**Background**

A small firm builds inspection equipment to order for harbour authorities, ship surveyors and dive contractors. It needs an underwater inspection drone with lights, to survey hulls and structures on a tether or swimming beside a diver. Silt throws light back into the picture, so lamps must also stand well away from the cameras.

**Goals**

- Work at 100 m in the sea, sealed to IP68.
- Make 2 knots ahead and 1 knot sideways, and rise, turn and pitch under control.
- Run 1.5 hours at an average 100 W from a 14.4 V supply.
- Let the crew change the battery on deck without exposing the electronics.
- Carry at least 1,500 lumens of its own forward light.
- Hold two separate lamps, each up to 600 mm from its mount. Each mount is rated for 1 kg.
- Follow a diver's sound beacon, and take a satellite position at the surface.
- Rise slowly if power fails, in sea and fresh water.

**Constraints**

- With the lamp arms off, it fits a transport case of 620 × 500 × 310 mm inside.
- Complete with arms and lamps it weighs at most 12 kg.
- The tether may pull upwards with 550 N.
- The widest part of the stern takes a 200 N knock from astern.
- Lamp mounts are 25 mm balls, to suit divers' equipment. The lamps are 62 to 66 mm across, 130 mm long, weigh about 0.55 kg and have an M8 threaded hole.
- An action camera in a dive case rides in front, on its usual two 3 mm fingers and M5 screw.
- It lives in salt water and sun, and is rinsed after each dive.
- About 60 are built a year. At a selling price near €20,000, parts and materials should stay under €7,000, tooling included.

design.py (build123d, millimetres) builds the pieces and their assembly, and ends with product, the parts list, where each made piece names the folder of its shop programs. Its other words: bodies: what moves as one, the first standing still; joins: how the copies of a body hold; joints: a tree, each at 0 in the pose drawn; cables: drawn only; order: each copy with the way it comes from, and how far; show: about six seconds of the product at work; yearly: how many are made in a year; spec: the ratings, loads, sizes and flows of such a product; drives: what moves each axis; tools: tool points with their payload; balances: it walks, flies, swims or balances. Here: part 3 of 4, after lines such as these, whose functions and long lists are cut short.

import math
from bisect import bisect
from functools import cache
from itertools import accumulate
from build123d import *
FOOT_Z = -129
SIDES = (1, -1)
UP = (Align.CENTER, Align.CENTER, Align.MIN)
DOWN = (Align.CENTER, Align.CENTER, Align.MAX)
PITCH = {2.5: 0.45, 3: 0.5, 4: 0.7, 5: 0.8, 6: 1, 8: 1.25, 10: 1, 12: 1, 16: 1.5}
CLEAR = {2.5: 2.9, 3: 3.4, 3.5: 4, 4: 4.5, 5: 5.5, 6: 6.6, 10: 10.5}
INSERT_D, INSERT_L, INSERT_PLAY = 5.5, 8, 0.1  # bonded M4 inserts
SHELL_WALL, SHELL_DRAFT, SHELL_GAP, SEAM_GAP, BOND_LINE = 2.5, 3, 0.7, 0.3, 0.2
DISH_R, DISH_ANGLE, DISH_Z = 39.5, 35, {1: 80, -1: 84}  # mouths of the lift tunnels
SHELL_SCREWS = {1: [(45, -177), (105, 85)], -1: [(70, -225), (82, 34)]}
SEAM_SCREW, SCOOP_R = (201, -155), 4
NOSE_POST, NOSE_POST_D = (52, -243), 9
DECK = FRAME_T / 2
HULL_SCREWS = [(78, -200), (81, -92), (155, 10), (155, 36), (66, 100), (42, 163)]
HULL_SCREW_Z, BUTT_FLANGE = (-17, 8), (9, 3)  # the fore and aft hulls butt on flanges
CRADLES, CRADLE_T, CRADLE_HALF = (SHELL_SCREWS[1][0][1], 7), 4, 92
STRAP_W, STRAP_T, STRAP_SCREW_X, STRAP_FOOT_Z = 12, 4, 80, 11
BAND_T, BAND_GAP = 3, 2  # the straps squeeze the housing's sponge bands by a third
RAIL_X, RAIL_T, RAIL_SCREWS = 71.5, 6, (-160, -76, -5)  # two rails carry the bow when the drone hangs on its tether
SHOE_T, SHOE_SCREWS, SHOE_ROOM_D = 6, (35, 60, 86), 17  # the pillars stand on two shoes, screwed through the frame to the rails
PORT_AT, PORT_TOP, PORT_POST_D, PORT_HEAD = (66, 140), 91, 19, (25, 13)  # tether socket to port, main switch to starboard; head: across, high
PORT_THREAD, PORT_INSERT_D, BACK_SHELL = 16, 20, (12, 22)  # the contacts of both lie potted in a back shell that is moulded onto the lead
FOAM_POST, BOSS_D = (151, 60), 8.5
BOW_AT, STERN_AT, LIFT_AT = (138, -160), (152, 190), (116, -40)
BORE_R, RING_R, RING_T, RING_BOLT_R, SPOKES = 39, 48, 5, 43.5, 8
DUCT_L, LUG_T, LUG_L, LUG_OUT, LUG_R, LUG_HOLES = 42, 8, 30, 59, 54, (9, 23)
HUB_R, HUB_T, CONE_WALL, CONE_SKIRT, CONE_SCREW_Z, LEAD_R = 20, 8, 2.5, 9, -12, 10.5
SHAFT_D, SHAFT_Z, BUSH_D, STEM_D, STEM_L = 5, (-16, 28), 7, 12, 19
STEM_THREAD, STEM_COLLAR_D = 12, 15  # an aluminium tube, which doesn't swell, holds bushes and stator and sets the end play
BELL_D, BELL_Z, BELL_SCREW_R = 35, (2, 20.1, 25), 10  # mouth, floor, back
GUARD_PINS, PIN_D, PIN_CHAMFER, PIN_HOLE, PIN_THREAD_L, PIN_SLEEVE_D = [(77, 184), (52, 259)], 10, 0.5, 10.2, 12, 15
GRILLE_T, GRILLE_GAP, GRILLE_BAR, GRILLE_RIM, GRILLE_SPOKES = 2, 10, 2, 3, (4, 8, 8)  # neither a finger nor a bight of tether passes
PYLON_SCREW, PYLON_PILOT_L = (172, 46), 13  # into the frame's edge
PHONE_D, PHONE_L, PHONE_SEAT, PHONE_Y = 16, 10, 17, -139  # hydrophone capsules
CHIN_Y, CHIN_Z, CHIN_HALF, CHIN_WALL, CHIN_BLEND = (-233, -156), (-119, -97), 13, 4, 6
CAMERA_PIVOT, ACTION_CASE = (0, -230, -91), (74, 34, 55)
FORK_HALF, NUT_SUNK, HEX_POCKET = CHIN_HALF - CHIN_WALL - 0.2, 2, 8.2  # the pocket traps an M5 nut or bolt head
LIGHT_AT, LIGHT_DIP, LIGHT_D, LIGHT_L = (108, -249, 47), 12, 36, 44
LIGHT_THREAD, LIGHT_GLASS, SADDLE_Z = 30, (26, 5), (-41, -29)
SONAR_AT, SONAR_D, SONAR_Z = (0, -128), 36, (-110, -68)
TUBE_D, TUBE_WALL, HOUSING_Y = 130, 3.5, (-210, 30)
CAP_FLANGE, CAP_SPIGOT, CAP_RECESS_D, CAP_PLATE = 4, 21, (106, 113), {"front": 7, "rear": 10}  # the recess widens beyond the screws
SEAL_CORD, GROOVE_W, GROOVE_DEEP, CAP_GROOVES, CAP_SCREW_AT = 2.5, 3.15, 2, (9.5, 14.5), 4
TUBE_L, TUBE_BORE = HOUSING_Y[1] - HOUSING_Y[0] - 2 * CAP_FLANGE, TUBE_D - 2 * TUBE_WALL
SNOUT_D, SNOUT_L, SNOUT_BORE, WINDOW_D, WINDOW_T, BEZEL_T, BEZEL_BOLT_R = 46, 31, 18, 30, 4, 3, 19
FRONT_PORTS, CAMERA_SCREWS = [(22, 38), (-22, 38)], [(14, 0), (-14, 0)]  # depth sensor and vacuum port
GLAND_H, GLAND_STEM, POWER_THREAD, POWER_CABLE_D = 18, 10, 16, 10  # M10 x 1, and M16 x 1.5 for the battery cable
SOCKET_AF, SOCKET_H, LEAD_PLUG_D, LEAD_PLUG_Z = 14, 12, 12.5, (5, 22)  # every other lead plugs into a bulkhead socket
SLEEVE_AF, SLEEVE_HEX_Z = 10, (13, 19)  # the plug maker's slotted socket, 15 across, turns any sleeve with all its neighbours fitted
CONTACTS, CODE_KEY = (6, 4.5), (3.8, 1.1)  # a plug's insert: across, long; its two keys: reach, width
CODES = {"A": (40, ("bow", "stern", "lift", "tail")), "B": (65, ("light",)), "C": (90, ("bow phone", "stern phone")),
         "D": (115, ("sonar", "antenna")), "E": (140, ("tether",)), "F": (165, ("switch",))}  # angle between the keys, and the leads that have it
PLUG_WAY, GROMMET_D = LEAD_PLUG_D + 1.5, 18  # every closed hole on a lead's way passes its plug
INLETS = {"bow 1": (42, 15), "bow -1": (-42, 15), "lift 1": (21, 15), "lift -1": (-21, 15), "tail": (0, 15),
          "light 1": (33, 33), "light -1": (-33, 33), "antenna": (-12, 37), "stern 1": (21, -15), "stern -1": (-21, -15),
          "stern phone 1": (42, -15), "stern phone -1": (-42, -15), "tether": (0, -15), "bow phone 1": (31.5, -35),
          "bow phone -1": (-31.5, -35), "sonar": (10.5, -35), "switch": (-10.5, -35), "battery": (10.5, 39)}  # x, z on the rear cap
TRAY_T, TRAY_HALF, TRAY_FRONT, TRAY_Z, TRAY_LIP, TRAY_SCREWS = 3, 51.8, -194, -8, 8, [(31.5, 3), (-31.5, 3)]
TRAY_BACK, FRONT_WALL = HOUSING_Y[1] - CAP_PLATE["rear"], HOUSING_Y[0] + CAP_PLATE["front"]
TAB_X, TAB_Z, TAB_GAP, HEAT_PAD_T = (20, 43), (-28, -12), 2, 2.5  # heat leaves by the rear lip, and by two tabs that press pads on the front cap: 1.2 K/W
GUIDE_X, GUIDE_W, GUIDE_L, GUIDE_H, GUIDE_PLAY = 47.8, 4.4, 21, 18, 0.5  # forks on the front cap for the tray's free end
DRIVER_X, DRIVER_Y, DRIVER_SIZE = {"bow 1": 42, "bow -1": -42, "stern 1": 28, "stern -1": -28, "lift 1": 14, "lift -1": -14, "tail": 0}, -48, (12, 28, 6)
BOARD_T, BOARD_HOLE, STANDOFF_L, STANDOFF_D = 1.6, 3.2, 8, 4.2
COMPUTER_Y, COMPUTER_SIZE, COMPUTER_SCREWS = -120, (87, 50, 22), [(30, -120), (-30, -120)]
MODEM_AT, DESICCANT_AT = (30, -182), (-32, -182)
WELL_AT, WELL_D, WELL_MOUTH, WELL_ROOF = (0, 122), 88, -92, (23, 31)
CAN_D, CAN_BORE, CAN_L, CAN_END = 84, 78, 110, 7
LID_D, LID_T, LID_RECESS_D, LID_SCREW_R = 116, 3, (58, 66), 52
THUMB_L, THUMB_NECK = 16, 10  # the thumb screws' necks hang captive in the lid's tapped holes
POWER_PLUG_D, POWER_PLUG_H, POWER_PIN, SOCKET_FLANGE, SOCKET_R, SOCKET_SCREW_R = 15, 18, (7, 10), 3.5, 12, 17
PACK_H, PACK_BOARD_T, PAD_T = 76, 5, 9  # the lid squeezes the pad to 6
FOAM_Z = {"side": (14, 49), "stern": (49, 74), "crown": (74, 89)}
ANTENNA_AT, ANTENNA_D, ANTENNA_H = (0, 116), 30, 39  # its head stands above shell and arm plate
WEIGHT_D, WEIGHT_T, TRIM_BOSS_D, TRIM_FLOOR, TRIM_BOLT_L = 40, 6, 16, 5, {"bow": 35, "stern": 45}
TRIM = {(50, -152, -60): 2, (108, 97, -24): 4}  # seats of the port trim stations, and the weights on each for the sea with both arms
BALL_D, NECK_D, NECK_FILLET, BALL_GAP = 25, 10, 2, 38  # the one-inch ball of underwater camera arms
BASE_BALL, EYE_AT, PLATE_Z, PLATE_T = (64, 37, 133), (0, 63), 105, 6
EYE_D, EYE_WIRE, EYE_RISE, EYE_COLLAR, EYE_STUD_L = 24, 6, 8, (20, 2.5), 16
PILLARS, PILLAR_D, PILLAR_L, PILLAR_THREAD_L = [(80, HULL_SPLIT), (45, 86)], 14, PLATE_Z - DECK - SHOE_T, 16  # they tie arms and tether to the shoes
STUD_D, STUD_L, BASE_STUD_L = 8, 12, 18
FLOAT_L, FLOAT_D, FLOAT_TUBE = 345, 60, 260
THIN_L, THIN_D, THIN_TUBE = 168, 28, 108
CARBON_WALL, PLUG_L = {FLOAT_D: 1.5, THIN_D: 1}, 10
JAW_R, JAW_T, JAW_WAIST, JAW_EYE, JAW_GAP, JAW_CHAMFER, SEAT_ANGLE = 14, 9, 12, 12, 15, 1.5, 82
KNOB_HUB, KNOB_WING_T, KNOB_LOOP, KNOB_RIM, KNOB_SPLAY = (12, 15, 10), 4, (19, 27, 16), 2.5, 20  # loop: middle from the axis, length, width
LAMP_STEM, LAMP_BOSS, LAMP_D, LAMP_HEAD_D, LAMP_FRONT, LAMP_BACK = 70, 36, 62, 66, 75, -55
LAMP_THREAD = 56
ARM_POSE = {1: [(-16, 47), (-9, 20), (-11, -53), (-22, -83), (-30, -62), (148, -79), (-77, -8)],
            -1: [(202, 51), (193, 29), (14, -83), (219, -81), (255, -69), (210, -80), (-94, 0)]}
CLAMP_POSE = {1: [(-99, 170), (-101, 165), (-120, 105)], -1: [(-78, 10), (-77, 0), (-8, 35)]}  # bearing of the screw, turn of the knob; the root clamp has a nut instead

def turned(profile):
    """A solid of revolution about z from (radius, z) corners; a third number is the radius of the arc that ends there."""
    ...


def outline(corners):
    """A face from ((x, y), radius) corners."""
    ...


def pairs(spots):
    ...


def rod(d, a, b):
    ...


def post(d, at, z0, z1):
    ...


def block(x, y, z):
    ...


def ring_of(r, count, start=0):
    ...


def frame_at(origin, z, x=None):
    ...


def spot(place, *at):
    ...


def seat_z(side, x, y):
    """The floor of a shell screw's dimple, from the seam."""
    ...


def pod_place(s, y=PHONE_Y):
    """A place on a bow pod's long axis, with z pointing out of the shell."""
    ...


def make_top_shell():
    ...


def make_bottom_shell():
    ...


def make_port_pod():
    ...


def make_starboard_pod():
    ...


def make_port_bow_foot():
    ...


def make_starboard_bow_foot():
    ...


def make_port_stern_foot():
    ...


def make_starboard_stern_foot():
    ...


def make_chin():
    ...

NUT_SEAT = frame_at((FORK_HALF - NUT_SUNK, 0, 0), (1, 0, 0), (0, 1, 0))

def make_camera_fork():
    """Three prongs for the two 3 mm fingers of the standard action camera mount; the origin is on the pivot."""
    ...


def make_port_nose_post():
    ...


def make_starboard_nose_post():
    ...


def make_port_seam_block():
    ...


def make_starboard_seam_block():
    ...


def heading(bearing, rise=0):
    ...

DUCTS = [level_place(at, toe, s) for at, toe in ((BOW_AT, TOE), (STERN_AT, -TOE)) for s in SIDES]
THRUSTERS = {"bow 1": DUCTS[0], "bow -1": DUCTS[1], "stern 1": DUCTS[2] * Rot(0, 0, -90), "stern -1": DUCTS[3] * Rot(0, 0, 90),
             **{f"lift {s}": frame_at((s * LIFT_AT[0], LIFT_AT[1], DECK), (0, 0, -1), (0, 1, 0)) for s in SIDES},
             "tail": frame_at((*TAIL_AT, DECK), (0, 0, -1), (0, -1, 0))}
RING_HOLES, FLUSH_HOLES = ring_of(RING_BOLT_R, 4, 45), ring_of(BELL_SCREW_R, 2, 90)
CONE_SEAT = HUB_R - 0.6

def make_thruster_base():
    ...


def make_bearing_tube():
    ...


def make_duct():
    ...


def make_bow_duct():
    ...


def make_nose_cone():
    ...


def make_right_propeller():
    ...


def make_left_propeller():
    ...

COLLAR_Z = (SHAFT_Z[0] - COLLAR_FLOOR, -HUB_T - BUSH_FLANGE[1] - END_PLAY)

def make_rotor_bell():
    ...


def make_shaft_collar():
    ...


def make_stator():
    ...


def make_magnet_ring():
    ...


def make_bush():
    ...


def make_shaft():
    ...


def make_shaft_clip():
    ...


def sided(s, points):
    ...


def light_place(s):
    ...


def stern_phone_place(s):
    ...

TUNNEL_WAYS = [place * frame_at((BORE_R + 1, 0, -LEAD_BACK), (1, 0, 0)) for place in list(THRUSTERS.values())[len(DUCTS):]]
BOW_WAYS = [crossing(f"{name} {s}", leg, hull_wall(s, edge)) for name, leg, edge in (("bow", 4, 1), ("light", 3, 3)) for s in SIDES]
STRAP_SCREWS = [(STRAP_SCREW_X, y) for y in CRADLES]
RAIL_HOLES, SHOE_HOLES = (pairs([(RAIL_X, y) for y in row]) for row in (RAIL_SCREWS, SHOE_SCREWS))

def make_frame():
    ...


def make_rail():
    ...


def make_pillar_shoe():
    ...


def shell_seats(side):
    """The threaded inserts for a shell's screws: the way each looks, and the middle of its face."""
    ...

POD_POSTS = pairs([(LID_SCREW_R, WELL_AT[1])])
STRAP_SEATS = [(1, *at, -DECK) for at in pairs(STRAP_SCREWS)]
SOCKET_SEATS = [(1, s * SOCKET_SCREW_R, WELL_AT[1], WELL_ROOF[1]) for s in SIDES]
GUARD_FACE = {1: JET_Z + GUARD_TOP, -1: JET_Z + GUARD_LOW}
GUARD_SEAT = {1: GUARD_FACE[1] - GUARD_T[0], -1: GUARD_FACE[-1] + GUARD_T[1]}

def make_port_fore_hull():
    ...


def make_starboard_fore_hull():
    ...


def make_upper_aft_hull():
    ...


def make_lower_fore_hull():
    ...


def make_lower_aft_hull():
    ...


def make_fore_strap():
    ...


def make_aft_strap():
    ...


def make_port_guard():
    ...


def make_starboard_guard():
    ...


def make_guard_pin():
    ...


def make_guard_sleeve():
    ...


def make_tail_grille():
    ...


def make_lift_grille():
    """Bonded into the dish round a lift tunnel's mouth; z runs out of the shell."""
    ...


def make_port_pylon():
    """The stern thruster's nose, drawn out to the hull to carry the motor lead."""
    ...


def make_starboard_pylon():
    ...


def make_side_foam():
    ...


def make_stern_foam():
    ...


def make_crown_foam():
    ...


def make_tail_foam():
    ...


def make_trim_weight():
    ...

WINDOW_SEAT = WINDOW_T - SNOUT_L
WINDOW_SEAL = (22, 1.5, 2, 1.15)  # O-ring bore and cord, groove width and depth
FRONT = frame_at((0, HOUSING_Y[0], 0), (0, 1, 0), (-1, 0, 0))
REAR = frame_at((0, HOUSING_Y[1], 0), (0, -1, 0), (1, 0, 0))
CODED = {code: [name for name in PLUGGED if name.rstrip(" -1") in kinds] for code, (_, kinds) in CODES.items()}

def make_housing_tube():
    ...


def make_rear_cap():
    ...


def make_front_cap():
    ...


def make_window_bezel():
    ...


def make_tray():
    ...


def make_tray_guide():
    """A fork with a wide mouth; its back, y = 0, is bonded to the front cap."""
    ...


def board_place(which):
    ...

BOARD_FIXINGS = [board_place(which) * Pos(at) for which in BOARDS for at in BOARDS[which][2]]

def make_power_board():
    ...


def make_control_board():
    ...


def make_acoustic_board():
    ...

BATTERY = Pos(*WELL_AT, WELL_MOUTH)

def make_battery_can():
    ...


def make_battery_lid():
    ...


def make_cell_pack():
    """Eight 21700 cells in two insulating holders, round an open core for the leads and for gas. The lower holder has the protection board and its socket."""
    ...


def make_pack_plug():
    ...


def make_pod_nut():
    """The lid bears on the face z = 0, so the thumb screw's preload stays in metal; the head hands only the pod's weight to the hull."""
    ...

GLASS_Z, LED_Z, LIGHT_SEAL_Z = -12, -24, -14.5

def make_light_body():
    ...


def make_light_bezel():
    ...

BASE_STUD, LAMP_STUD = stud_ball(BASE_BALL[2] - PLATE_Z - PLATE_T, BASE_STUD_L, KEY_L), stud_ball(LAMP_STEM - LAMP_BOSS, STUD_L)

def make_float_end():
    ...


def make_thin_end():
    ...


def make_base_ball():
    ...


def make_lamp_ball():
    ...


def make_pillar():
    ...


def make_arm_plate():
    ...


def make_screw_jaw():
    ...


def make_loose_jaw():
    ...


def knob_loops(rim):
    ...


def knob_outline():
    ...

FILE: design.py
def make_wing_knob():
    """The screw runs along y; the face y = 0 bears on the washer."""
    wide, high, thick = KNOB_HUB
    with BuildPart() as part:
        with BuildSketch():
            add(knob_outline())
            add(knob_loops(KNOB_RIM), mode=Mode.SUBTRACT)
        extrude(amount=thick / 2, both=True)
        add([block((s * wide / 2, s * 50), (-1, 40), (t * KNOB_WING_T / 2, t * thick)) for s in SIDES for t in SIDES], mode=Mode.SUBTRACT)
        add(rod(6, (0, 0, 0), (0, high, 0)), mode=Mode.SUBTRACT)
    return part.part


SPRING_D, SPRING_WIRE = 9, 0.9


def make_clamp_spring():
    return sleeve(SPRING_D, SPRING_D - 2 * SPRING_WIRE, JAW_GAP)


# ---------------------------------------------------------------- bought parts
def sleeve(outer, inner, length):
    return turned([(inner / 2, 0), (outer / 2, 0), (outer / 2, length), (inner / 2, length)])


def disc(d, thick, edge=0.5):
    return turned([(0, 0), (d / 2 - edge, 0), (d / 2, edge), (d / 2, thick - edge), (d / 2 - edge, thick), (0, thick)])


def carbon_tube(d, length):
    r = d / 2 - CARBON_WALL[d]
    return turned([(r + 0.4, 0), (d / 2, 0), (d / 2, length), (r + 0.4, length), (r, length - 0.4), (r, 0.4)])


def o_ring(bore, cord):
    with BuildPart() as part:
        Torus((bore + cord) / 2, cord / 2)
    return part.part


def module(size):
    with BuildPart() as part:
        Box(*size, align=UP)
        fillet(part.edges().filter_by(Axis.Z), 1.5)
    return part.part


def hexagon(across, z0, z1):
    with BuildPart() as part:
        with BuildSketch(Plane.XY.offset(z0)):
            RegularPolygon(across / 2, 6, major_radius=False)
        extrude(amount=z1 - z0)
    return part.part


def shank(d, length):
    return [(d / 2, 0), (d / 2, 0.12 * d - length), (0.38 * d, -length), (0, -length)]


def button_screw(d, length):
    head, high, key = {3: (5.7, 1.65, 2), 4: (7.6, 2.2, 2.5), 5: (9.5, 2.75, 3), 6: (10.5, 3.3, 4)}[d]
    with BuildPart() as part:
        add(turned([(0, high), (0.62 * key, high), (head / 2, 0.15 * high, 0.55 * head), (head / 2, 0), *shank(d, length)]))
        add(hexagon(key, 0.35 * high, high), mode=Mode.SUBTRACT)
    return part.part


def tapping_screw(d, length):
    head, high = 1.89 * d, 0.83 * d
    with BuildPart() as part:
        add(turned([(0, high), (0.33 * head, high), (head / 2, 0.5 * high, 0.4 * head), (head / 2, 0), (d / 2, 0), (d / 2, 0.8 * d - length), (0.1 * d, -length), (0, -length)]))
        with BuildSketch(Plane.XY.offset(high)):
            Rectangle(d, 0.22 * d)
            Rectangle(0.22 * d, d)
        extrude(amount=-0.6 * high, mode=Mode.SUBTRACT)
    return part.part


def weight_screw(which):
    with BuildPart() as part:
        add(hexagon(8, 0, 3.5))
        add(turned([(0, 0), *shank(5, TRIM_BOLT_L[which])]))
    return part.part


def make_grommet():
    lip, neck = GROMMET_D / 2, PLUG_WAY / 2
    return turned([(3, -2.5), (lip, -2.5), (lip, -0.9), (neck, -0.9), (neck, 1.1), (lip, 1.1), (lip, 2.7), (3, 2.7)])


def make_thumb_screw():
    return turned([(0, 9.5), (7.5, 9.5), (8, 9), (8, 6), (4, 6), (4, 0), (1.4, 0), (1.4, -THUMB_NECK), (2, -THUMB_NECK), *shank(4, THUMB_L)[1:]])


def make_pivot_screw():
    with BuildPart() as part:
        add(turned([(0, 32), (8, 32), (9, 31), (9, 23), (4, 20), (4, 0), *shank(5, 20)]))
        add([post(9, at, 20, 32) for at in ring_of(11, 3, 60)], mode=Mode.SUBTRACT)
    return part.part


def make_pivot_nut():
    with BuildPart() as part:
        add(hexagon(8, 0, 4))
        add(turned([(0, 10), (3.8, 6.2, 3.8), (3.8, 4), (0, 4)]))
        add(post(5, (0, 0), 0, 6), mode=Mode.SUBTRACT)
    return part.part


def nut(d, across, high, crown=0):
    with BuildPart() as part:
        add(hexagon(across, 0, high))
        if crown:
            add(turned([(0, high), (0.47 * across, high), (0.4 * across, crown), (0, crown)]))
        Hole(d / 2)
    return part.part


def insert(d, across):
    return turned([(d / 2, 0), (across / 2, 0), (across / 2, 0.4 - INSERT_L), (across / 2 - 0.3, -INSERT_L), (d / 2, -INSERT_L)])


def bulkhead_unit(top_d, high, bore=0, stem=GLAND_STEM, d=10, across=16):
    """Anything on a threaded stem with a hexagon and its own face seal."""
    with BuildPart() as part:
        add(turned([(0, high), (top_d / 2 - 1, high), (top_d / 2, high - 1), (top_d / 2, 0), *shank(d, stem)]))
        add(hexagon(across, 0, 4))
        if bore:
            Hole(bore / 2)
    return part.part


def potted_unit(top_d, high):
    """A unit for water on both sides: its back shell tapers onto the lead."""
    r, end = BACK_SHELL[0] / 2, -GLAND_STEM - BACK_SHELL[1]
    with BuildPart() as part:
        add(bulkhead_unit(top_d, high, d=PORT_THREAD, across=19))
        add(turned([(0, -GLAND_STEM), (r, -GLAND_STEM), (r, end + 8), (3, end), (0, end)]))
    return part.part


def coded_insert(code, play=0):
    with BuildPart() as part:
        with BuildSketch(Plane.XY.offset(SOCKET_H)):
            Circle(CONTACTS[0] / 2 + play)
            for angle in (0, CODES[code][0]):
                Rectangle(CODE_KEY[0] + play, CODE_KEY[1] + 2 * play, rotation=angle, align=(Align.MIN, Align.CENTER))
        extrude(amount=-CONTACTS[1] - 5 * play)
    return part.part


def bulkhead_socket(code):
    with BuildPart() as part:
        add(turned([(0, SOCKET_H), (4.5, SOCKET_H), (5, SOCKET_H - 0.5), *shank(10, GLAND_STEM)]))
        add(hexagon(SOCKET_AF, 0, 4))
        add(coded_insert(code, 0.1), mode=Mode.SUBTRACT)
    return part.part


def lead_plug(code):
    """Keyed contacts, which seal as they are pushed home, inside a sleeve that turns on them and locks them to the socket's nose."""
    r, (near, far), (shoulder, tail) = LEAD_PLUG_D / 2, LEAD_PLUG_Z, SLEEVE_HEX_Z
    with BuildPart() as part:
        add(turned([(0, far), (3.5, far), (4.5, tail), (4.5, shoulder), (r - 0.4, shoulder), (r, shoulder - 0.4), (r, near), (5, near), (5, SOCKET_H), (0, SOCKET_H)]))
        add([hexagon(SLEEVE_AF, shoulder, tail), coded_insert(code)])
    return part.part


def make_battery_plug():
    """The pod's half: its contacts are sleeves, sunk in the bore."""
    with BuildPart() as part:
        add(bulkhead_unit(POWER_PLUG_D, POWER_PLUG_H, stem=CAN_END, d=POWER_THREAD, across=19))
        add(post(POWER_PIN[0] + 0.1, (0, 0), POWER_PLUG_H, POWER_PLUG_H - POWER_PIN[1]), mode=Mode.SUBTRACT)
    return part.part


def make_battery_socket():
    """The hull's half: a pin with three contact bands, inside a shroud."""
    bore, pin, floor = POWER_PLUG_D / 2 + 0.05, POWER_PIN[0] / 2, 6
    tip = floor - POWER_PIN[1]
    with BuildPart() as part:
        add(turned([(0, 17), (SOCKET_R - 1, 17), (SOCKET_R, 16), (SOCKET_R, SOCKET_FLANGE), (SOCKET_SCREW_R + 5, SOCKET_FLANGE), (SOCKET_SCREW_R + 5, 0),
                    (bore + 1, 0), (bore, 1.5), (bore, floor), (pin, floor), (pin, tip + 2), (pin - 1.5, tip), (0, tip)]))
        with PolarLocations(SOCKET_SCREW_R, 2):
            Hole(CLEAR[4] / 2)
    return part.part


def make_navigation_camera():
    """The board lies on the front cap's inner face; the lens reaches down the snout."""
    with BuildPart() as part:
        Box(36, 32, BOARD_T, align=UP)
        Cylinder(SNOUT_BORE / 2 - 0.5, CAP_PLATE["front"] - WINDOW_SEAT - 1, align=DOWN)
        with Locations(*CAMERA_SCREWS):
            Hole(CLEAR[3] / 2)
    return part.part


def make_computer():
    with BuildPart() as part:
        add(module(COMPUTER_SIZE))
        add([post(3, (x, 0), 0, 6) for x, _ in COMPUTER_SCREWS], mode=Mode.SUBTRACT)
    return part.part


def make_led_module():
    return turned([(0, 4.6), (3, 1.6, 3), (10, 1.6), (10, 0), (0, 0)])


def make_tether_eye():
    r, high = EYE_COLLAR[0] / 2, EYE_COLLAR[1]
    with BuildPart() as part:
        with Locations((0, 0, EYE_RISE)):
            Torus((EYE_D - EYE_WIRE) / 2, EYE_WIRE / 2, rotation=(90, 0, -90))
        split(bisect_by=Plane.XY.offset(high))
        add(turned([(0, high), (r, high), (r, 0), *shank(6, EYE_STUD_L)]))
    return part.part


def make_action_camera():
    """In its dive case; the origin is on the pivot of its two fingers."""
    wide, deep, high = ACTION_CASE
    with BuildPart() as part:
        with Locations((0, -3, 12)):
            Box(wide, deep, high, align=UP)
        fillet(part.edges(), 6)
        face = Plane((0, -3 - deep / 2, 12), x_dir=(1, 0, 0), z_dir=(0, -1, 0))
        with BuildSketch(face):
            with Locations((12, 29)):
                RectangleRounded(36, 36, 6)
        extrude(amount=8)
        with BuildSketch(face.offset(8)):
            with Locations((12, 29)):
                RectangleRounded(27, 27, 4)
        extrude(amount=-1.5, mode=Mode.SUBTRACT)
        with BuildSketch(face):
            with Locations((-19, 34)):
                RectangleRounded(18, 22, 2)
        extrude(amount=-1, mode=Mode.SUBTRACT)
        add(rod(10, (-wide / 2 - 4, -3, 32), (0, -3, 32)))
        add(post(10, (-26, -3), high, high + 15))
        for s in SIDES:
            with BuildSketch(Plane.YZ.offset(s * 3.15)):
                add(outline([((-7, 13), 0), ((-7, -7), 6.5), ((7, -7), 6.5), ((7, 13), 0)]))
                Circle(2.6, mode=Mode.SUBTRACT)
            extrude(amount=1.5, both=True)
    return part.part


def make_lamp_body():
    """The beam runs along z; the boss for the ball stands on x."""
    r = LAMP_D / 2
    with BuildPart() as part:
        add(turned([(0, LAMP_FRONT - 12), (LAMP_THREAD / 2, LAMP_FRONT - 12), (LAMP_THREAD / 2, LAMP_FRONT - 20), (r, LAMP_FRONT - 20),
                    (r, 10), (r - 4, -10), (r - 4, LAMP_BACK + 8), (r - 12, LAMP_BACK, 8), (0, LAMP_BACK)]))
        with BuildSketch(Plane.YZ.offset(LAMP_BOSS)):
            RectangleRounded(22, 34, 8)
        extrude(amount=-15)
        add(rod(12, (0, 0, 36), (r + 3, 0, 36)))
        add(rod(STUD_D, (LAMP_BOSS, 0, 0), (LAMP_BOSS - STUD_L - 2, 0, 0)), mode=Mode.SUBTRACT)
    return part.part


def make_lamp_head():
    r, front = LAMP_HEAD_D / 2, LAMP_FRONT
    with BuildPart() as part:
        add(turned([(0, front - 4), (r - 5, front - 4), (r - 5, front), (r - 2, front), (r, front - 2), (r, front - 18), (r - 2, front - 20),
                    (LAMP_THREAD / 2, front - 20), (LAMP_THREAD / 2, front - 10), (0, front - 10)]))
        with Locations((0, 0, front - 10)):
            with PolarLocations(r + 4, 12, 15):
                Cylinder(5, 24, mode=Mode.SUBTRACT)
    return part.part


# ---------------------------------------------------------------- where every copy lies
FLIP = Rot(180, 0, 0)


def facing(side, x, y, z):
    """A screw or insert whose head looks up (1) or down (-1)."""
    return Pos(x, y, z) * Rot(90 - 90 * side, 0, 0)


def arm(s):
    """The six balls of an arm (z from neck to ball), its three clamps (z along the screw) and its lamp."""
    ways = [heading(*pose) for pose in ARM_POSE[s]]
    steps = [w * length for w, length in zip(ways, (BALL_GAP, FLOAT_L, BALL_GAP, THIN_L, BALL_GAP, LAMP_STEM))]
    at = list(accumulate(steps, initial=sided(s, [BASE_BALL])[0]))
    balls = [frame_at(p, z) for p, z in zip(at, (Vector(0, 0, 1), -ways[1], ways[1], -ways[3], ways[3], -ways[5]))]
    clamps = [frame_at((at[k] + at[k + 1]) / 2, ways[k].cross(heading(bearing)).cross(ways[k]), ways[k]) for k, (bearing, _) in zip((0, 2, 4), CLAMP_POSE[s])]
    return balls, clamps, frame_at(at[6], ways[5].cross(ways[6]).cross(ways[5]), -ways[5])


ARMS = [arm(s) for s in SIDES]
BALLS, CLAMPS, LAMPS = [b for a in ARMS for b in a[0]], [c for a in ARMS for c in a[1]], [a[2] for a in ARMS]
KNOB_TURNS = [turn for s in SIDES for _, turn in CLAMP_POSE[s]]
JAW_OUT, WASHER_T = JAW_GAP / 2 + JAW_T, 1.6
MOTORS, LIGHTS = list(THRUSTERS.values()), [light_place(s) for s in SIDES]
RIGHT_HANDED, LEFT_HANDED, WITH_CONE = (0, 3, 4, 6), (1, 2, 5), (0, 1, 4, 5, 6)
BEZEL = FRONT * Pos(0, 0, -SNOUT_L) * Rot(0, 0, 30) * FLIP
STACKS = pairs([(*seat, count) for seat, count in TRIM.items()])

SOCKETS = {code: [REAR * Pos(INLETS[name]) * FLIP for name in names] for code, names in CODED.items()}


def either_side(low, high):
    """A flat piece drawn to port between these heights, and the same piece turned over to starboard."""
    return [Pos(0, 0, 0), Pos(0, 0, low + high) * Rot(0, 180, 0)]


def radial(place, r, z):
    return [place * frame_at((0, s * r, z), (0, s, 0)) for s in SIDES]


PLACES = {
    "Thruster base": MOTORS, "Bearing tube": MOTORS, "Stator": MOTORS, "Magnet ring": MOTORS, "Rotor bell": MOTORS, "Bow duct": DUCTS[:2], "Duct": DUCTS[2:],
    "Bush": [m * p for m in MOTORS for p in (Pos(0, 0, STEM_L), Pos(0, 0, -HUB_T) * FLIP)],
    "Shaft": MOTORS, "Shaft clip": [m * Pos(0, 0, BELL_Z[2]) for m in MOTORS],
    "Shaft collar": MOTORS, "Collar screw": [m * Pos(0, 0, COLLAR_Z[0]) * FLIP for m in MOTORS],
    "Right propeller": [MOTORS[k] * Rot(0, 0, 180) for k in RIGHT_HANDED],
    "Left propeller": [MOTORS[k] for k in LEFT_HANDED],
    "Propeller screw": [m * Pos(*at, BELL_Z[2] + 3.5) for m in MOTORS for at in ring_of(BELL_SCREW_R, 2)],
    "Nose cone": [MOTORS[k] for k in WITH_CONE],
    "Cone screw": [p for m in MOTORS for p in radial(m, CONE_SEAT, CONE_SCREW_Z)],
    "Ring screw": [m * Pos(*at, -RING_T) * FLIP for m in MOTORS for at in RING_HOLES],
    "Grommet": TUNNEL_WAYS + BOW_WAYS,
    "Lug screw": [Pos(spot(duct, LUG_R, 0, z) + (0, 0, LUG_T / 2)) for duct in DUCTS for z in LUG_HOLES],
    "Hull screw": [Pos(*at, HULL_SCREW_Z[1]) for at in pairs(HULL_SCREWS)], "Strap screw": [Pos(*at, STRAP_FOOT_Z) for at in pairs(STRAP_SCREWS)],
    "Rail": [frame_at((s * RAIL_X - RAIL_T / 2, 0, -DECK), (1, 0, 0), (0, 1, 0)) for s in SIDES],
    "Rail washer": [Pos(*at, DECK) for at in RAIL_HOLES], "Rail screw": [Pos(*at, DECK + 0.5) for at in RAIL_HOLES],
    "Housing band": [frame_at((0, y - STRAP_W / 2, 0), (0, 1, 0)) for y in CRADLES],
    "Pylon screw": [frame_at((x, y, 0), (x, 0, 0)) for x, y in pairs([PYLON_SCREW])],
    "Foam washer": [Pos(*at, FOAM_Z["stern"][1]) for at in pairs([FOAM_POST])], "Foam screw": [Pos(*at, FOAM_Z["stern"][1] + 1) for at in pairs([FOAM_POST])],
    "Insert": [facing(*seat) for seat in shell_seats(1) + shell_seats(-1) + STRAP_SEATS + SOCKET_SEATS],
    "Pod nut": [Pos(*at, WELL_MOUTH) for at in POD_POSTS],
    "Shell screw": [facing(side, x, y, side * seat_z(side, x, y)) for side in SIDES for x, y in pairs(SHELL_SCREWS[side])],
    "Seam screw": [facing(-1, *at, -SHELL_WALL) for at in pairs([SEAM_SCREW])],
    "Nose screw": [facing(-1, *at, -DECK) for at in pairs([NOSE_POST])],
    "Guard pin": [Pos(*at, GUARD_FACE[-1]) for at in pairs(GUARD_PINS)], "Guard sleeve": [Pos(*at, GUARD_SEAT[-1]) for at in pairs(GUARD_PINS)],
    "Tail foam": either_side(DECK, GUARD_SEAT[1]), "Tail grille": [Pos(0, 0, z) for z in (GUARD_FACE[1], GUARD_FACE[-1] - GRILLE_T)],
    "Lift grille": [facing(side, x, y, side * DISH_Z[side]) for side in SIDES for x, y in pairs([LIFT_AT])],
    "Guard screw": [facing(side, *at, GUARD_FACE[side] + side * GRILLE_T) for side in SIDES for at in pairs(GUARD_PINS)],
    "Hydrophone": [pod_place(s) * Pos(0, 0, PHONE_SEAT) for s in SIDES] + [stern_phone_place(s) for s in SIDES],
    "Sonar": [Pos(*SONAR_AT, SONAR_Z[0])],
    "Antenna": [Pos(*ANTENNA_AT, FOAM_Z["crown"][0])],
    "Socket insert": [Pos(*at, PORT_TOP) for at in pairs([PORT_AT])],
    "Tether socket": [Pos(*PORT_AT, PORT_TOP)], "Stop switch": [Pos(-PORT_AT[0], PORT_AT[1], PORT_TOP)],
    "Side foam": either_side(*FOAM_Z["side"]),
    "Trim weight": [facing(-1, x, y, z - k * WEIGHT_T) for x, y, z, count in STACKS for k in range(count)],
    **{name: [Pos(x, y, z + TRIM_FLOOR) for x, y, z, _ in stacks] for name, stacks in (("Bow weight screw", STACKS[:2]), ("Weight screw", STACKS[2:]))},
    "Weight nut": [facing(-1, x, y, z - count * WEIGHT_T) for x, y, z, count in STACKS],
    "Camera fork": [Pos(CAMERA_PIVOT)], "Action camera": [Pos(CAMERA_PIVOT)],
    "Fork screw": [facing(-1, 0, CAMERA_PIVOT[1] + 6, CHIN_Z[0])],
    "Pivot screw": [Pos(CAMERA_PIVOT) * frame_at((-FORK_HALF, 0, 0), (-1, 0, 0))], "Pivot nut": [Pos(CAMERA_PIVOT) * NUT_SEAT],
    "Light body": LIGHTS, "Light bezel": LIGHTS,
    "Light glass": [p * Pos(0, 0, GLASS_Z - LIGHT_GLASS[1]) for p in LIGHTS],
    "Light seal": [p * Pos(0, 0, LIGHT_SEAL_Z) for p in LIGHTS],
    "LED module": [p * Pos(0, 0, LED_Z) for p in LIGHTS],
    "Saddle screw": [p * frame_at((s * (LIGHT_D / 2 + 6.5), 4, sum(SADDLE_Z) / 2), (0, 1, 0)) for s, p in zip(SIDES, LIGHTS)],
    "Housing tube": [FRONT * Pos(0, 0, CAP_FLANGE)], "Front cap": [FRONT], "Rear cap": [REAR],
    "Cap seal": [cap * Pos(0, 0, CAP_FLANGE + z + GROOVE_W / 2) for cap in (REAR, FRONT) for z in CAP_GROOVES],
    "Cap screw": [p for cap in (REAR, FRONT) for p in radial(cap, TUBE_D / 2, CAP_FLANGE + CAP_SCREW_AT)],
    **{f"{name} {code}": places for name in ("Bulkhead socket", "Lead plug") for code, places in SOCKETS.items()},
    "Gland": [p * Pos(0, 0, -LIGHT_L) * FLIP for p in LIGHTS],
    "Power gland": [REAR * Pos(INLETS["battery"]) * FLIP],
    "Depth sensor": [FRONT * Pos(FRONT_PORTS[1]) * FLIP], "Vent plug": [FRONT * Pos(FRONT_PORTS[0]) * FLIP],
    "Window": [FRONT * Pos(0, 0, -SNOUT_L)],
    "Window seal": [FRONT * Pos(0, 0, WINDOW_SEAT + WINDOW_SEAL[3] - WINDOW_SEAL[1] / 2)],
    "Window bezel": [BEZEL], "Bezel screw": [BEZEL * Pos(*at, BEZEL_T) for at in ring_of(BEZEL_BOLT_R, 4)],
    "Navigation camera": [FRONT * Pos(0, 0, CAP_PLATE["front"])],
    "Camera screw": [FRONT * Pos(*at, CAP_PLATE["front"] + BOARD_T) for at in CAMERA_SCREWS],
    "Leak probe": [FRONT * Pos(0, -46, CAP_PLATE["front"])],
    "Tray screw": [REAR * Pos(*at, CAP_PLATE["rear"] + TRAY_T) for at in TRAY_SCREWS],
    "Tray guide": [frame_at((s * GUIDE_X, FRONT_WALL, TRAY_Z + TRAY_T / 2), (-1, 0, 0), (0, 0, 1)) for s in SIDES],
    "Heat pad": [frame_at((s * sum(TAB_X) / 2, FRONT_WALL, sum(TAB_Z) / 2), (0, 1, 0), (1, 0, 0)) for s in SIDES],
    "Standoff": [p * Pos(0, 0, -STANDOFF_L) for p in BOARD_FIXINGS], "Board screw": [p * Pos(0, 0, BOARD_T) for p in BOARD_FIXINGS],
    "Power board": [board_place("power")], "Control board": [board_place("control")], "Acoustic board": [board_place("acoustic")],
    "Motor driver": [Pos(x, DRIVER_Y, TRAY_Z + TRAY_T) for x in DRIVER_X.values()],
    "Computer": [facing(-1, 0, COMPUTER_Y, TRAY_Z)], "Computer screw": [Pos(*at, TRAY_Z + TRAY_T) for at in COMPUTER_SCREWS],
    "Tether modem": [facing(-1, *MODEM_AT, TRAY_Z)], "Desiccant": [facing(-1, *DESICCANT_AT, TRAY_Z)],
    "Battery can": [BATTERY], "Battery lid": [BATTERY], "Lid screw": radial(BATTERY, CAN_D / 2, CAP_SCREW_AT),
    "Lid seal": [BATTERY * Pos(0, 0, z + GROOVE_W / 2) for z in CAP_GROOVES],
    **dict.fromkeys(("Cell pack", "Pack plug"), [BATTERY * Pos(0, 0, CAP_SPIGOT)]), "Pack pad": [BATTERY * Pos(0, 0, CAP_SPIGOT + PACK_H)],
    "Relief valve": [BATTERY * Pos(0, 0, -LID_T) * FLIP], "Battery plug": [BATTERY * Pos(0, 0, CAN_L)], "Battery socket": [Pos(*WELL_AT, WELL_ROOF[1])],
    "Socket screw": [facing(*seat) * Pos(0, 0, SOCKET_FLANGE) for seat in SOCKET_SEATS],
    "Thumb screw": [facing(-1, s * LID_SCREW_R, WELL_AT[1], WELL_MOUTH - LID_T) for s in SIDES],
    "Arm plate": [Pos(0, 0, PLATE_Z)], "Plate screw": [Pos(*at, PLATE_Z + PLATE_T) for at in pairs(PILLARS)],
    "Pillar shoe": [Pos(0, 0, DECK) * p for p in either_side(0, SHOE_T)], "Shoe screw": [Pos(*at, DECK + SHOE_T) for at in SHOE_HOLES],
    "Pillar": [Pos(*at, DECK + SHOE_T) for at in pairs(PILLARS)],
    "Pillar washer": [facing(-1, *at, DECK) for at in pairs(PILLARS)], "Pillar screw": [facing(-1, *at, DECK - 1) for at in pairs(PILLARS)],
    "Tether eye": [Pos(*EYE_AT, PLATE_Z + PLATE_T)], "Eye nut": [facing(-1, *EYE_AT, PLATE_Z)],
    "Base ball": BALLS[0::6], "Ball washer": [facing(-1, *at, PLATE_Z) for at in pairs([BASE_BALL[:2]])],
    "Ball nut": [facing(-1, *at, PLATE_Z - WASHER_T) for at in pairs([BASE_BALL[:2]])],
    "Float end": [BALLS[k] for k in (1, 2, 7, 8)], "Thin end": [BALLS[k] for k in (3, 4, 9, 10)], "Lamp ball": BALLS[5::6], "Ball ring": BALLS,
    "Float tube": [b * Pos(0, 0, -(FLOAT_L + FLOAT_TUBE) / 2) for b in BALLS[1::6]],
    "Thin tube": [b * Pos(0, 0, -(THIN_L + THIN_TUBE) / 2) for b in BALLS[3::6]],
    "Screw jaw": [c * Pos(0, 0, JAW_GAP / 2) for c in CLAMPS], "Loose jaw": [c * FLIP * Pos(0, 0, JAW_GAP / 2) for c in CLAMPS],
    "Clamp screw": [c * Pos(0, 0, JAW_OUT) for c in CLAMPS], "Clamp spring": [c * Pos(0, 0, -JAW_GAP / 2) for c in CLAMPS],
    "Clamp washer": [c * FLIP * Pos(0, 0, JAW_OUT) for c in CLAMPS],
    "Wing knob": [c * Pos(0, 0, -JAW_OUT - WASHER_T) * Rot(0, 0, turn) * Rot(-90, 0, 0) for k, (c, turn) in enumerate(zip(CLAMPS, KNOB_TURNS)) if k % 3],
    "Root nut": [c * FLIP * Pos(0, 0, JAW_OUT + WASHER_T) for c in CLAMPS[::3]],
    "Lamp body": LAMPS, "Lamp head": LAMPS,
    "Lamp ring": [p * Pos(0, 0, LAMP_FRONT - 4) for p in LAMPS], "Lamp LED": [p * Pos(0, 0, LAMP_FRONT - 4) for p in LAMPS],
}


def placed(name, piece):
    """The copies of a piece, with the feet on the floor; a piece that isn't listed is drawn where it lies."""
    return [Pos(0, 0, -FOOT_Z) * place * piece for place in PLACES.get(name, [Pos(0, 0, 0)])]


if __name__ == "__main__":
    assembly = Compound(children=[
        *placed("Frame", make_frame()),  # Frame
        *placed("Rail", make_rail()),  # Rail
        *placed("Top shell", make_top_shell()),  # Top shell
        *placed("Bottom shell", make_bottom_shell()),  # Bottom shell
        *placed("Chin", make_chin()),  # Chin
        *placed("Port pod", make_port_pod()),  # Port pod
        *placed("Starboard pod", make_starboard_pod()),  # Starboard pod
        *placed("Port bow foot", make_port_bow_foot()),  # Port bow foot
        *placed("Starboard bow foot", make_starboard_bow_foot()),  # Starboard bow foot
        *placed("Port stern foot", make_port_stern_foot()),  # Port stern foot
        *placed("Starboard stern foot", make_starboard_stern_foot()),  # Starboard stern foot
        *placed("Port nose post", make_port_nose_post()),  # Port nose post
        *placed("Starboard nose post", make_starboard_nose_post()),  # Starboard nose post
        *placed("Port seam block", make_port_seam_block()),  # Port seam block
        *placed("Starboard seam block", make_starboard_seam_block()),  # Starboard seam block
        *placed("Port fore hull", make_port_fore_hull()),  # Port fore hull
        *placed("Starboard fore hull", make_starboard_fore_hull()),  # Starboard fore hull
        *placed("Fore strap", make_fore_strap()),  # Fore strap
        *placed("Aft strap", make_aft_strap()),  # Aft strap
        *placed("Upper aft hull", make_upper_aft_hull()),  # Upper aft hull
        *placed("Lower fore hull", make_lower_fore_hull()),  # Lower fore hull
        *placed("Lower aft hull", make_lower_aft_hull()),  # Lower aft hull
        *placed("Port guard", make_port_guard()),  # Port guard
        *placed("Starboard guard", make_starboard_guard()),  # Starboard guard
        *placed("Guard pin", make_guard_pin()),  # Guard pin
        *placed("Guard sleeve", make_guard_sleeve()),  # Guard sleeve
        *placed("Tail grille", make_tail_grille()),  # Tail grille
        *placed("Lift grille", make_lift_grille()),  # Lift grille
        *placed("Tail foam", make_tail_foam()),  # Tail foam
        *placed("Port pylon", make_port_pylon()),  # Port pylon
        *placed("Starboard pylon", make_starboard_pylon()),  # Starboard pylon
        *placed("Side foam", make_side_foam()),  # Side foam
        *placed("Stern foam", make_stern_foam()),  # Stern foam
        *placed("Crown foam", make_crown_foam()),  # Crown foam
        *placed("Trim weight", make_trim_weight()),  # Trim weight
        *placed("Thruster base", make_thruster_base()),  # Thruster base
        *placed("Bearing tube", make_bearing_tube()),  # Bearing tube
        *placed("Bow duct", make_bow_duct()),  # Bow duct
        *placed("Duct", make_duct()),  # Duct
        *placed("Nose cone", make_nose_cone()),  # Nose cone
        *placed("Right propeller", make_right_propeller()),  # Right propeller
        *placed("Left propeller", make_left_propeller()),  # Left propeller
        *placed("Rotor bell", make_rotor_bell()),  # Rotor bell
        *placed("Shaft collar", make_shaft_collar()),  # Shaft collar
        *placed("Stator", make_stator()),  # Stator
        *placed("Magnet ring", make_magnet_ring()),  # Magnet ring
        *placed("Bush", make_bush()),  # Bush
        *placed("Shaft", make_shaft()),  # Shaft
        *placed("Shaft clip", make_shaft_clip()),  # Shaft clip
        *placed("Grommet", make_grommet()),  # Grommet
        *placed("Collar screw", button_screw(3, 8)),  # Collar screw
        *placed("Housing tube", make_housing_tube()),  # Housing tube
        *placed("Front cap", make_front_cap()),  # Front cap
        *placed("Rear cap", make_rear_cap()),  # Rear cap
        *placed("Window bezel", make_window_bezel()),  # Window bezel
        *placed("Tray", make_tray()),  # Tray
        *placed("Tray guide", make_tray_guide()),  # Tray guide
        *placed("Power board", make_power_board()),  # Power board
        *placed("Control board", make_control_board()),  # Control board
        *placed("Acoustic board", make_acoustic_board()),  # Acoustic board
        *placed("Computer", make_computer()),  # Computer
        *placed("Navigation camera", make_navigation_camera()),  # Navigation camera
        *placed("Battery can", make_battery_can()),  # Battery can
        *placed("Battery lid", make_battery_lid()),  # Battery lid
        *placed("Cell pack", make_cell_pack()),  # Cell pack
        *placed("Pack plug", make_pack_plug()),  # Pack plug
        *placed("Pod nut", make_pod_nut()),  # Pod nut
        *placed("Battery socket", make_battery_socket()),  # Battery socket
        *placed("Thumb screw", make_thumb_screw()),  # Thumb screw
        *placed("Light body", make_light_body()),  # Light body
        *placed("Light bezel", make_light_bezel()),  # Light bezel
        *placed("LED module", make_led_module()),  # LED module
        *placed("Camera fork", make_camera_fork()),  # Camera fork
        *placed("Action camera", make_action_camera()),  # Action camera
        *placed("Pillar shoe", make_pillar_shoe()),  # Pillar shoe
        *placed("Pillar", make_pillar()),  # Pillar
        *placed("Arm plate", make_arm_plate()),  # Arm plate
        *placed("Tether eye", make_tether_eye()),  # Tether eye
        *placed("Base ball", make_base_ball()),  # Base ball
        *placed("Float end", make_float_end()),  # Float end
        *placed("Thin end", make_thin_end()),  # Thin end
        *placed("Lamp ball", make_lamp_ball()),  # Lamp ball
        *placed("Screw jaw", make_screw_jaw()),  # Screw jaw
        *placed("Loose jaw", make_loose_jaw()),  # Loose jaw
        *placed("Clamp spring", make_clamp_spring()),  # Clamp spring
        *placed("Wing knob", make_wing_knob()),  # Wing knob
        *placed("Lamp body", make_lamp_body()),  # Lamp body
        *placed("Lamp head", make_lamp_head()),  # Lamp head
        *placed("Lamp ring", sleeve(LAMP_HEAD_D - 10, LAMP_HEAD_D - 14, 3.5)),  # Lamp ring
        *placed("Lamp LED", disc(27, 2)),  # Lamp LED
        *placed("Float tube", carbon_tube(FLOAT_D, FLOAT_TUBE)),  # Float tube
        *placed("Thin tube", carbon_tube(THIN_D, THIN_TUBE)),  # Thin tube
        *placed("Hydrophone", disc(PHONE_D, PHONE_L)),  # Hydrophone
        *placed("Sonar", disc(SONAR_D, SONAR_Z[1] - SONAR_Z[0], 3)),  # Sonar
        *placed("Antenna", disc(ANTENNA_D, ANTENNA_H)),  # Antenna
        *placed("Tether socket", potted_unit(18, 10)),  # Tether socket
        *placed("Stop switch", potted_unit(18, 14)),  # Stop switch
        *placed("Gland", bulkhead_unit(14, GLAND_H, 4.6)),  # Gland
        *placed("Power gland", bulkhead_unit(18, GLAND_H, POWER_CABLE_D + 0.1, d=POWER_THREAD, across=19)),  # Power gland
        *placed("Bulkhead socket A", bulkhead_socket("A")),  # Bulkhead socket A
        *placed("Bulkhead socket B", bulkhead_socket("B")),  # Bulkhead socket B
        *placed("Bulkhead socket C", bulkhead_socket("C")),  # Bulkhead socket C
        *placed("Bulkhead socket D", bulkhead_socket("D")),  # Bulkhead socket D
        *placed("Bulkhead socket E", bulkhead_socket("E")),  # Bulkhead socket E
        *placed("Bulkhead socket F", bulkhead_socket("F")),  # Bulkhead socket F
        *placed("Lead plug A", lead_plug("A")),  # Lead plug A
        *placed("Lead plug B", lead_plug("B")),  # Lead plug B
        *placed("Lead plug C", lead_plug("C")),  # Lead plug C
        *placed("Lead plug D", lead_plug("D")),  # Lead plug D
        *placed("Lead plug E", lead_plug("E")),  # Lead plug E
        *placed("Lead plug F", lead_plug("F")),  # Lead plug F
        *placed("Relief valve", bulkhead_unit(12, 9)),  # Relief valve
        *placed("Depth sensor", bulkhead_unit(12, 8)),  # Depth sensor
        *placed("Vent plug", bulkhead_unit(12, 10)),  # Vent plug
        *placed("Battery plug", make_battery_plug()),  # Battery plug
        *placed("Window", disc(WINDOW_D, WINDOW_T)),  # Window
        *placed("Light glass", disc(*LIGHT_GLASS)),  # Light glass
        *placed("Motor driver", module(DRIVER_SIZE)),  # Motor driver
        *placed("Tether modem", module((30, 24, 10))),  # Tether modem
        *placed("Desiccant", module((24, 24, 10))),  # Desiccant
        *placed("Leak probe", module((14, 8, 3))),  # Leak probe
        *placed("Heat pad", module((TAB_X[1] - TAB_X[0], TAB_Z[1] - TAB_Z[0], HEAT_PAD_T))),  # Heat pad
        *placed("Pack pad", sleeve(70, 40, PAD_T)),  # Pack pad
        *placed("Cap seal", o_ring(TUBE_BORE - 2 * GROOVE_DEEP, SEAL_CORD)),  # Cap seal
        *placed("Lid seal", o_ring(CAN_BORE - 2 * GROOVE_DEEP, SEAL_CORD)),  # Lid seal
        *placed("Ball ring", o_ring(BALL_D - 2 * GROOVE_DEEP, SEAL_CORD)),  # Ball ring
        *placed("Window seal", o_ring(*WINDOW_SEAL[:2])),  # Window seal
        *placed("Light seal", o_ring(25.5, 1.5)),  # Light seal
        *placed("Insert", insert(4, INSERT_D)),  # Insert
        *placed("Socket insert", insert(PORT_THREAD, PORT_INSERT_D)),  # Socket insert
        *placed("Standoff", sleeve(STANDOFF_D, 3, STANDOFF_L)),  # Standoff
        *placed("Clamp washer", sleeve(12, 6.4, WASHER_T)),  # Clamp washer
        *placed("Pivot nut", make_pivot_nut()),  # Pivot nut
        *placed("Weight nut", nut(5, 8, 4.7, 6.2)),  # Weight nut
        *placed("Eye nut", nut(6, 10, 5.2, 7)),  # Eye nut
        *placed("Ball nut", nut(8, 13, 6.8, 9.2)),  # Ball nut
        *placed("Root nut", nut(6, 10, 5.2)),  # Root nut
        *placed("Ball washer", sleeve(16, 8.4, WASHER_T)),  # Ball washer
        *placed("Rail washer", sleeve(7, 3.2, 0.5)),  # Rail washer
        *placed("Pillar washer", sleeve(15, 5.3, 1)),  # Pillar washer
        *placed("Foam washer", sleeve(20, 4.3, 1)),  # Foam washer
        *placed("Housing band", sleeve(TUBE_D + 2 * BAND_T, TUBE_D, STRAP_W)),  # Housing band
        *placed("Propeller screw", button_screw(3, 8)),  # Propeller screw
        *placed("Cap screw", button_screw(3, 8)),  # Cap screw
        *placed("Bezel screw", button_screw(3, 8)),  # Bezel screw
        *placed("Lid screw", button_screw(3, 8)),  # Lid screw
        *placed("Camera screw", button_screw(3, 6)),  # Camera screw
        *placed("Tray screw", button_screw(3, 8)),  # Tray screw
        *placed("Board screw", button_screw(3, 6)),  # Board screw
        *placed("Computer screw", button_screw(3, 8)),  # Computer screw
        *placed("Rail screw", button_screw(3, 16)),  # Rail screw
        *placed("Shoe screw", button_screw(3, 20)),  # Shoe screw
        *placed("Shell screw", button_screw(4, 10)),  # Shell screw
        *placed("Plate screw", button_screw(5, 16)),  # Plate screw
        *placed("Pillar screw", button_screw(5, 16)),  # Pillar screw
        *placed("Pivot screw", make_pivot_screw()),  # Pivot screw
        *placed("Clamp screw", button_screw(6, 50)),  # Clamp screw
        *placed("Ring screw", tapping_screw(2.9, 13)),  # Ring screw
        *placed("Seam screw", tapping_screw(2.9, 13)),  # Seam screw
        *placed("Saddle screw", tapping_screw(2.9, 13)),  # Saddle screw
        *placed("Socket screw", button_screw(4, 10)),  # Socket screw
        *placed("Cone screw", tapping_screw(2.9, 9.5)),  # Cone screw
        *placed("Fork screw", tapping_screw(3.5, 13)),  # Fork screw
        *placed("Foam screw", tapping_screw(3.5, 13)),  # Foam screw
        *placed("Lug screw", tapping_screw(3.5, 16)),  # Lug screw
        *placed("Nose screw", tapping_screw(3.5, 16)),  # Nose screw
        *placed("Guard screw", button_screw(5, 12)),  # Guard screw
        *placed("Pylon screw", tapping_screw(3.5, 16)),  # Pylon screw
        *placed("Hull screw", tapping_screw(3.5, 22)),  # Hull screw
        *placed("Weight screw", weight_screw("stern")),  # Weight screw
        *placed("Bow weight screw", weight_screw("bow")),  # Bow weight screw
        *placed("Strap screw", button_screw(4, 25)),  # Strap screw
    ])


# ---------------------------------------------------------------- product
def world(point):
    return [round(v, 3) for v in Vector(point) - (0, 0, FOOT_Z)]


def unit(vector):
    return [round(v, 6) for v in Vector(vector).normalized()]


def copies(name, *numbers):
    return [f"{name}-{k}" for k in numbers or range(1, len(PLACES.get(name, [0])) + 1)]


def tightener(k):
    """What draws up clamp k: a nut at an arm's root, a knob at its elbow and wrist."""
    a, c = divmod(k - 1, 3)
    return f"Wing knob-{2 * a + c}" if c else f"Root nut-{a + 1}"


def made(name, material, finish):
    return {name: {"folder": name.lower().replace(" ", "_"), "material": material, "finish": finish}}


def bought(text, material, finish, grams, *threads):
    return {"bought": text, "material": material, "finish": finish, "grams": grams, **({"threads": list(threads)} if threads else {})}


def a4(size):
    return {"bought": size, "material": "stainless steel 316", "finish": "stainless steel"}


def nitrile(size):
    return {"bought": f"ORING {size}", "material": "rubber NBR", "finish": "black rubber"}


def thread(male, d, start, end, pitch=None):
    return {"male": male, "d": d, "pitch": pitch or PITCH[d], "from": list(start), "to": list(end)}


def stem(length=GLAND_STEM, d=10):
    return thread(True, d, (0, 0, 0), (0, 0, -length))


ORANGE, BLACK, ANODISED, ALLOY = "#f7860f plastic", "#17191c plastic", "black anodised", "aluminium 6061-T6"
HANDS = ("Port", "Starboard")
PIECES = {}
for material, finish, names in (
        ("ASA", ORANGE, ["Top shell", "Bottom shell", *(f"{h} {n}" for n in ("bow foot", "stern foot", "nose post", "seam block") for h in HANDS)]),
        ("ASA", BLACK, ["Bow duct", "Duct", "Camera fork", "Fore strap", "Aft strap", "Port guard", "Starboard guard", "Guard sleeve", "Lift grille"]),
        ("resin", BLACK, ["Port fore hull", "Starboard fore hull", "Upper aft hull", "Lower fore hull", "Lower aft hull"]),
        ("resin", BLACK, ["Thruster base", "Nose cone", "Tray guide", *(f"{h} {n}" for n in ("pod", "pylon") for h in HANDS)]),
        ("resin", ORANGE, ["Chin"]),
        ("resin", "#b5cf3a plastic", ["Right propeller", "Left propeller"]),
        ("HDPE", BLACK, ["Frame"]),
        ("foam", "#d9c9a3 foam", ["Side foam", "Stern foam", "Crown foam"]),  # rigid closed-cell PVC for 100 m
        ("foam", "#202224 foam", ["Tail foam"]),
        (ALLOY, ANODISED, ["Housing tube", "Front cap", "Rear cap", "Window bezel", "Battery can", "Battery lid", "Rotor bell", "Light body", "Rail", "Pillar shoe", "Pillar",
                           "Arm plate", "Base ball", "Lamp ball", "Float end", "Thin end", "Screw jaw", "Loose jaw", "Wing knob", "Bearing tube", "Guard pin", "Tail grille"]),
        (ALLOY, "aluminium", ["Light bezel"]),
        ("aluminium 1050-H14", "aluminium", ["Tray"]),
        ("stainless steel 316", "stainless steel", ["Shaft", "Shaft collar", "Trim weight", "Pod nut"]),
        ("stainless steel 304", "stainless steel", ["Clamp spring"]),
        ("FR4", "green", ["Power board", "Control board", "Acoustic board"])):
    for name in names:
        PIECES.update(made(name, material, finish))
for name, threads in {
        "Thruster base": [thread(False, STEM_THREAD, (0, 0, 0), (0, 0, -HUB_T))],
        "Bearing tube": [thread(True, STEM_THREAD, (0, 0, -2), (0, 0, -HUB_T))],
        "Light body": [thread(False, LIGHT_THREAD, (0, 0, -3), (0, 0, GLASS_Z + 2), 1)],
        "Light bezel": [thread(True, LIGHT_THREAD, (0, 0, -5), (0, 0, GLASS_Z), 1)],
        "Base ball": [thread(True, STUD_D, (0, 0, BASE_STUD[-4][1]), (0, 0, BASE_STUD[-1][1]))]}.items():
    PIECES[name]["threads"] = threads

MOTOR = "flooded frameless brushless outrunner motor 2614, 9 potted teeth, 12 coated magnets, 330 KV, 14.4 V 110 W"
LAMP = "diving video lamp 4000 lm 30 W with its own protected battery and switch, 100 m"
WET_MATE = "coaxial wet-mate power connector, 2 poles 60 A and a pilot contact that closes last, moulded on 6 mm2 leads, IP68"
PIECES.update({
    "Stator": bought(MOTOR, "epoxy-potted steel and copper", "#2f5d3a plastic", 38),
    "Magnet ring": bought(MOTOR, "epoxy-coated steel and neodymium", "dark grey paint", 24),
    "Bush": bought("flanged plain bush 5 x 7 x 5, flange 11, low-swell plastic for use under water", "acetal (POM) with PTFE", "dark grey plastic", 0.22),
    # Every stainless screw in aluminium is set in thread-locker or in insulating jointing paste, which keep the sea out of the bare thread
    **{name: a4("ISO7380 M3x8") for name in ("Propeller screw", "Collar screw", "Cap screw", "Bezel screw", "Lid screw", "Tray screw", "Computer screw")},
    **{name: a4("ISO7380 M3x6") for name in ("Camera screw", "Board screw")},
    **{name: a4("TAPPING 2.9x13") for name in ("Ring screw", "Seam screw", "Saddle screw")},
    **{name: a4("TAPPING 3.5x16") for name in ("Lug screw", "Nose screw", "Pylon screw")},
    "Cone screw": a4("TAPPING 2.9x9.5"), "Foam screw": a4("TAPPING 3.5x13"), "Fork screw": a4("TAPPING 3.5x13"), "Hull screw": a4("TAPPING 3.5x22"),
    "Shell screw": a4("ISO7380 M4x10"), "Socket screw": a4("ISO7380 M4x10"), "Strap screw": a4("ISO7380 M4x25"),
    "Plate screw": a4("ISO7380 M5x16"), "Pillar screw": a4("ISO7380 M5x16"), "Guard screw": a4("ISO7380 M5x12"),
    "Bow weight screw": a4("ISO4017 M5x35"), "Weight screw": a4("ISO4017 M5x45"), "Weight nut": a4("ISO7040 M5"),
    "Clamp screw": a4("ISO7380 M6x50"), "Clamp washer": a4("ISO7089 M6"),  # thread and washer run in waterproof grease; balls and seats stay dry
    "Pivot nut": a4("DIN1587 M5"), "Eye nut": a4("ISO7040 M6"), "Ball nut": a4("ISO7040 M8"), "Ball washer": a4("ISO7089 M8"), "Shaft clip": a4("DIN6799 4"),
    "Rail screw": a4("ISO7380 M3x16"), "Shoe screw": a4("ISO7380 M3x20"), "Rail washer": a4("ISO7089 M3"),
    "Pillar washer": bought("large washer ISO7093 M5, 15 x 1, stainless A4", "stainless steel 316", "stainless steel", 1.2),
    "Root nut": bought("hexagon nut M6, 10 across, 5.2 high, stainless A4", "stainless steel 316", "stainless steel", 2.4, thread(False, 6, (0, 0, 0), (0, 0, 5.2))),  # 5 N m
    "Pivot screw": bought("action camera thumb screw M5 x 20, long neck, plastic knob", "stainless steel 316", BLACK, 10, stem(20, 5)),
    "Heat pad": bought("thermal gap pad 23 x 16 x 2.5, 6 W/mK, self-adhesive", "silicone", "grey rubber", 3),
    "Grommet": bought("split rubber grommet for cable to 6 mm, 14 mm hole, 2 mm wall", "rubber EPDM", "black rubber", 1.1),
    "Foam washer": bought("penny washer 4.3 x 20 x 1, stainless A4", "stainless steel 316", "stainless steel", 2.4),
    "Housing band": bought("open-cell sponge rubber tape 12 x 3, self-adhesive", "foam", "black rubber", 4),
    "Insert": bought("knurled threaded insert M4 x 8, 5.5 across, for bonding", "stainless steel 316", "stainless steel", 0.8, thread(False, 4, (0, 0, 0), (0, 0, -INSERT_L))),
    "Socket insert": bought("knurled threaded insert M16 x 1.5 x 8, 20 across, for bonding", "stainless steel 316", "stainless steel", 7,
                            thread(False, PORT_THREAD, (0, 0, 0), (0, 0, -INSERT_L))),
    "Standoff": {"bought": "STANDOFF M3x8"},
    "Cap seal": nitrile("119x2.5"), "Lid seal": nitrile("74x2.5"), "Window seal": nitrile("22x1.5"), "Light seal": nitrile("25.5x1.5"),
    "Ball ring": nitrile("21x2.5"),  # it seals nothing: it drags on the seats while the knob or nut is slack

    "Thumb screw": bought("captive knurled thumb screw M4 x 16, neck 2.8 x 10, head 16 x 9.5", "stainless steel 316", "stainless steel", 9,
                          thread(True, 4, (0, 0, -THUMB_NECK), (0, 0, -THUMB_L))),
    "Tether eye": bought("marine collar eye bolt M6 x 16, eye 24, 100 kg, stainless A4", "stainless steel 316", "blackened steel", 19, stem(EYE_STUD_L, 6)),
    **{f"Bulkhead socket {code}": bought(f"subsea bulkhead socket M10 x 1 with face seal and tails, 4 poles 10 A, keying {code}, IP68 300 m", ALLOY, ANODISED, 6,
                                         stem(), thread(True, 10, (0, 0, 4), (0, 0, SOCKET_H))) for code in CODES},
    **{f"Lead plug {code}": bought(f"subsea cable plug with radial seal and hexagon sleeve, potted on its lead, 4 poles 10 A, keying {code}, IP68 300 m", ALLOY, ANODISED, 5,
                                   thread(False, 10, (0, 0, LEAD_PLUG_Z[0]), (0, 0, SOCKET_H))) for code in CODES},
    "Gland": bought("cable gland M10 x 1 with face seal, cable 4 to 4.5 mm, IP68 300 m", ALLOY, ANODISED, 10, stem()),
    "Power gland": bought("cable gland M16 x 1.5 with face seal, cable 10 mm, IP68 300 m", ALLOY, ANODISED, 14, stem(d=POWER_THREAD)),
    "Relief valve": bought("pressure relief valve M10 x 1 with face seal, opens at 0.7 bar from inside", ALLOY, "aluminium", 8, stem()),
    "Vent plug": bought("vacuum test plug M10 x 1 with face seal", ALLOY, "aluminium", 7, stem()),
    "Depth sensor": bought("depth and temperature sensor 30 bar, 3.3 V, M10 x 1 with face seal", ALLOY, "aluminium", 8, stem()),
    "Tether socket": bought("wet-mate tether socket, 2 poles, M16 x 1.5, with cap, potted back shell and moulded lead, IP68 300 m on both sides", ALLOY, ANODISED, 20, stem(d=PORT_THREAD)),
    "Stop switch": bought("sealed rotary main and stop switch, 2 poles, off - stop - run, 24 V 1 A, M16 x 1.5, with potted back shell and moulded lead, IP68 300 m on both sides",
                          ALLOY, "red paint", 22, stem(d=PORT_THREAD)),
    "Battery plug": bought(WET_MATE, ALLOY, ANODISED, 18, stem(CAN_END, POWER_THREAD)),
    "Battery socket": bought(WET_MATE, "PA6-GF30", BLACK, 24),
    "Cell pack": bought("lithium-ion battery 4S2P 21700, 14.4 V 12 Ah 60 A, with fuse, thermistor and a protection board that a pilot loop switches on", "steel", "#2b6cb0 plastic", 635),
    "Pack plug": bought("keyed power plug with click-in crimp contacts, 2 poles 60 A and a pilot pin", "PA6", "yellow plastic", 4),
    "Pack pad": bought("sponge rubber ring 70 x 40 x 9, self-adhesive", "foam", "black rubber", 3),
    "Window": bought("borosilicate window 30 x 4", "glass", "clear", 6),
    "Light glass": bought("borosilicate window 26 x 5", "glass", "clear", 6),
    "LED module": bought("LED module 20 mm with driver, 1000 lm, 14.4 V 9 W", "aluminium", "white plastic", 3),
    "Navigation camera": bought("camera module 1/2.8 inch, 1080p30, 80 degree lens, 5 V 1 W", "FR4", BLACK, 22),
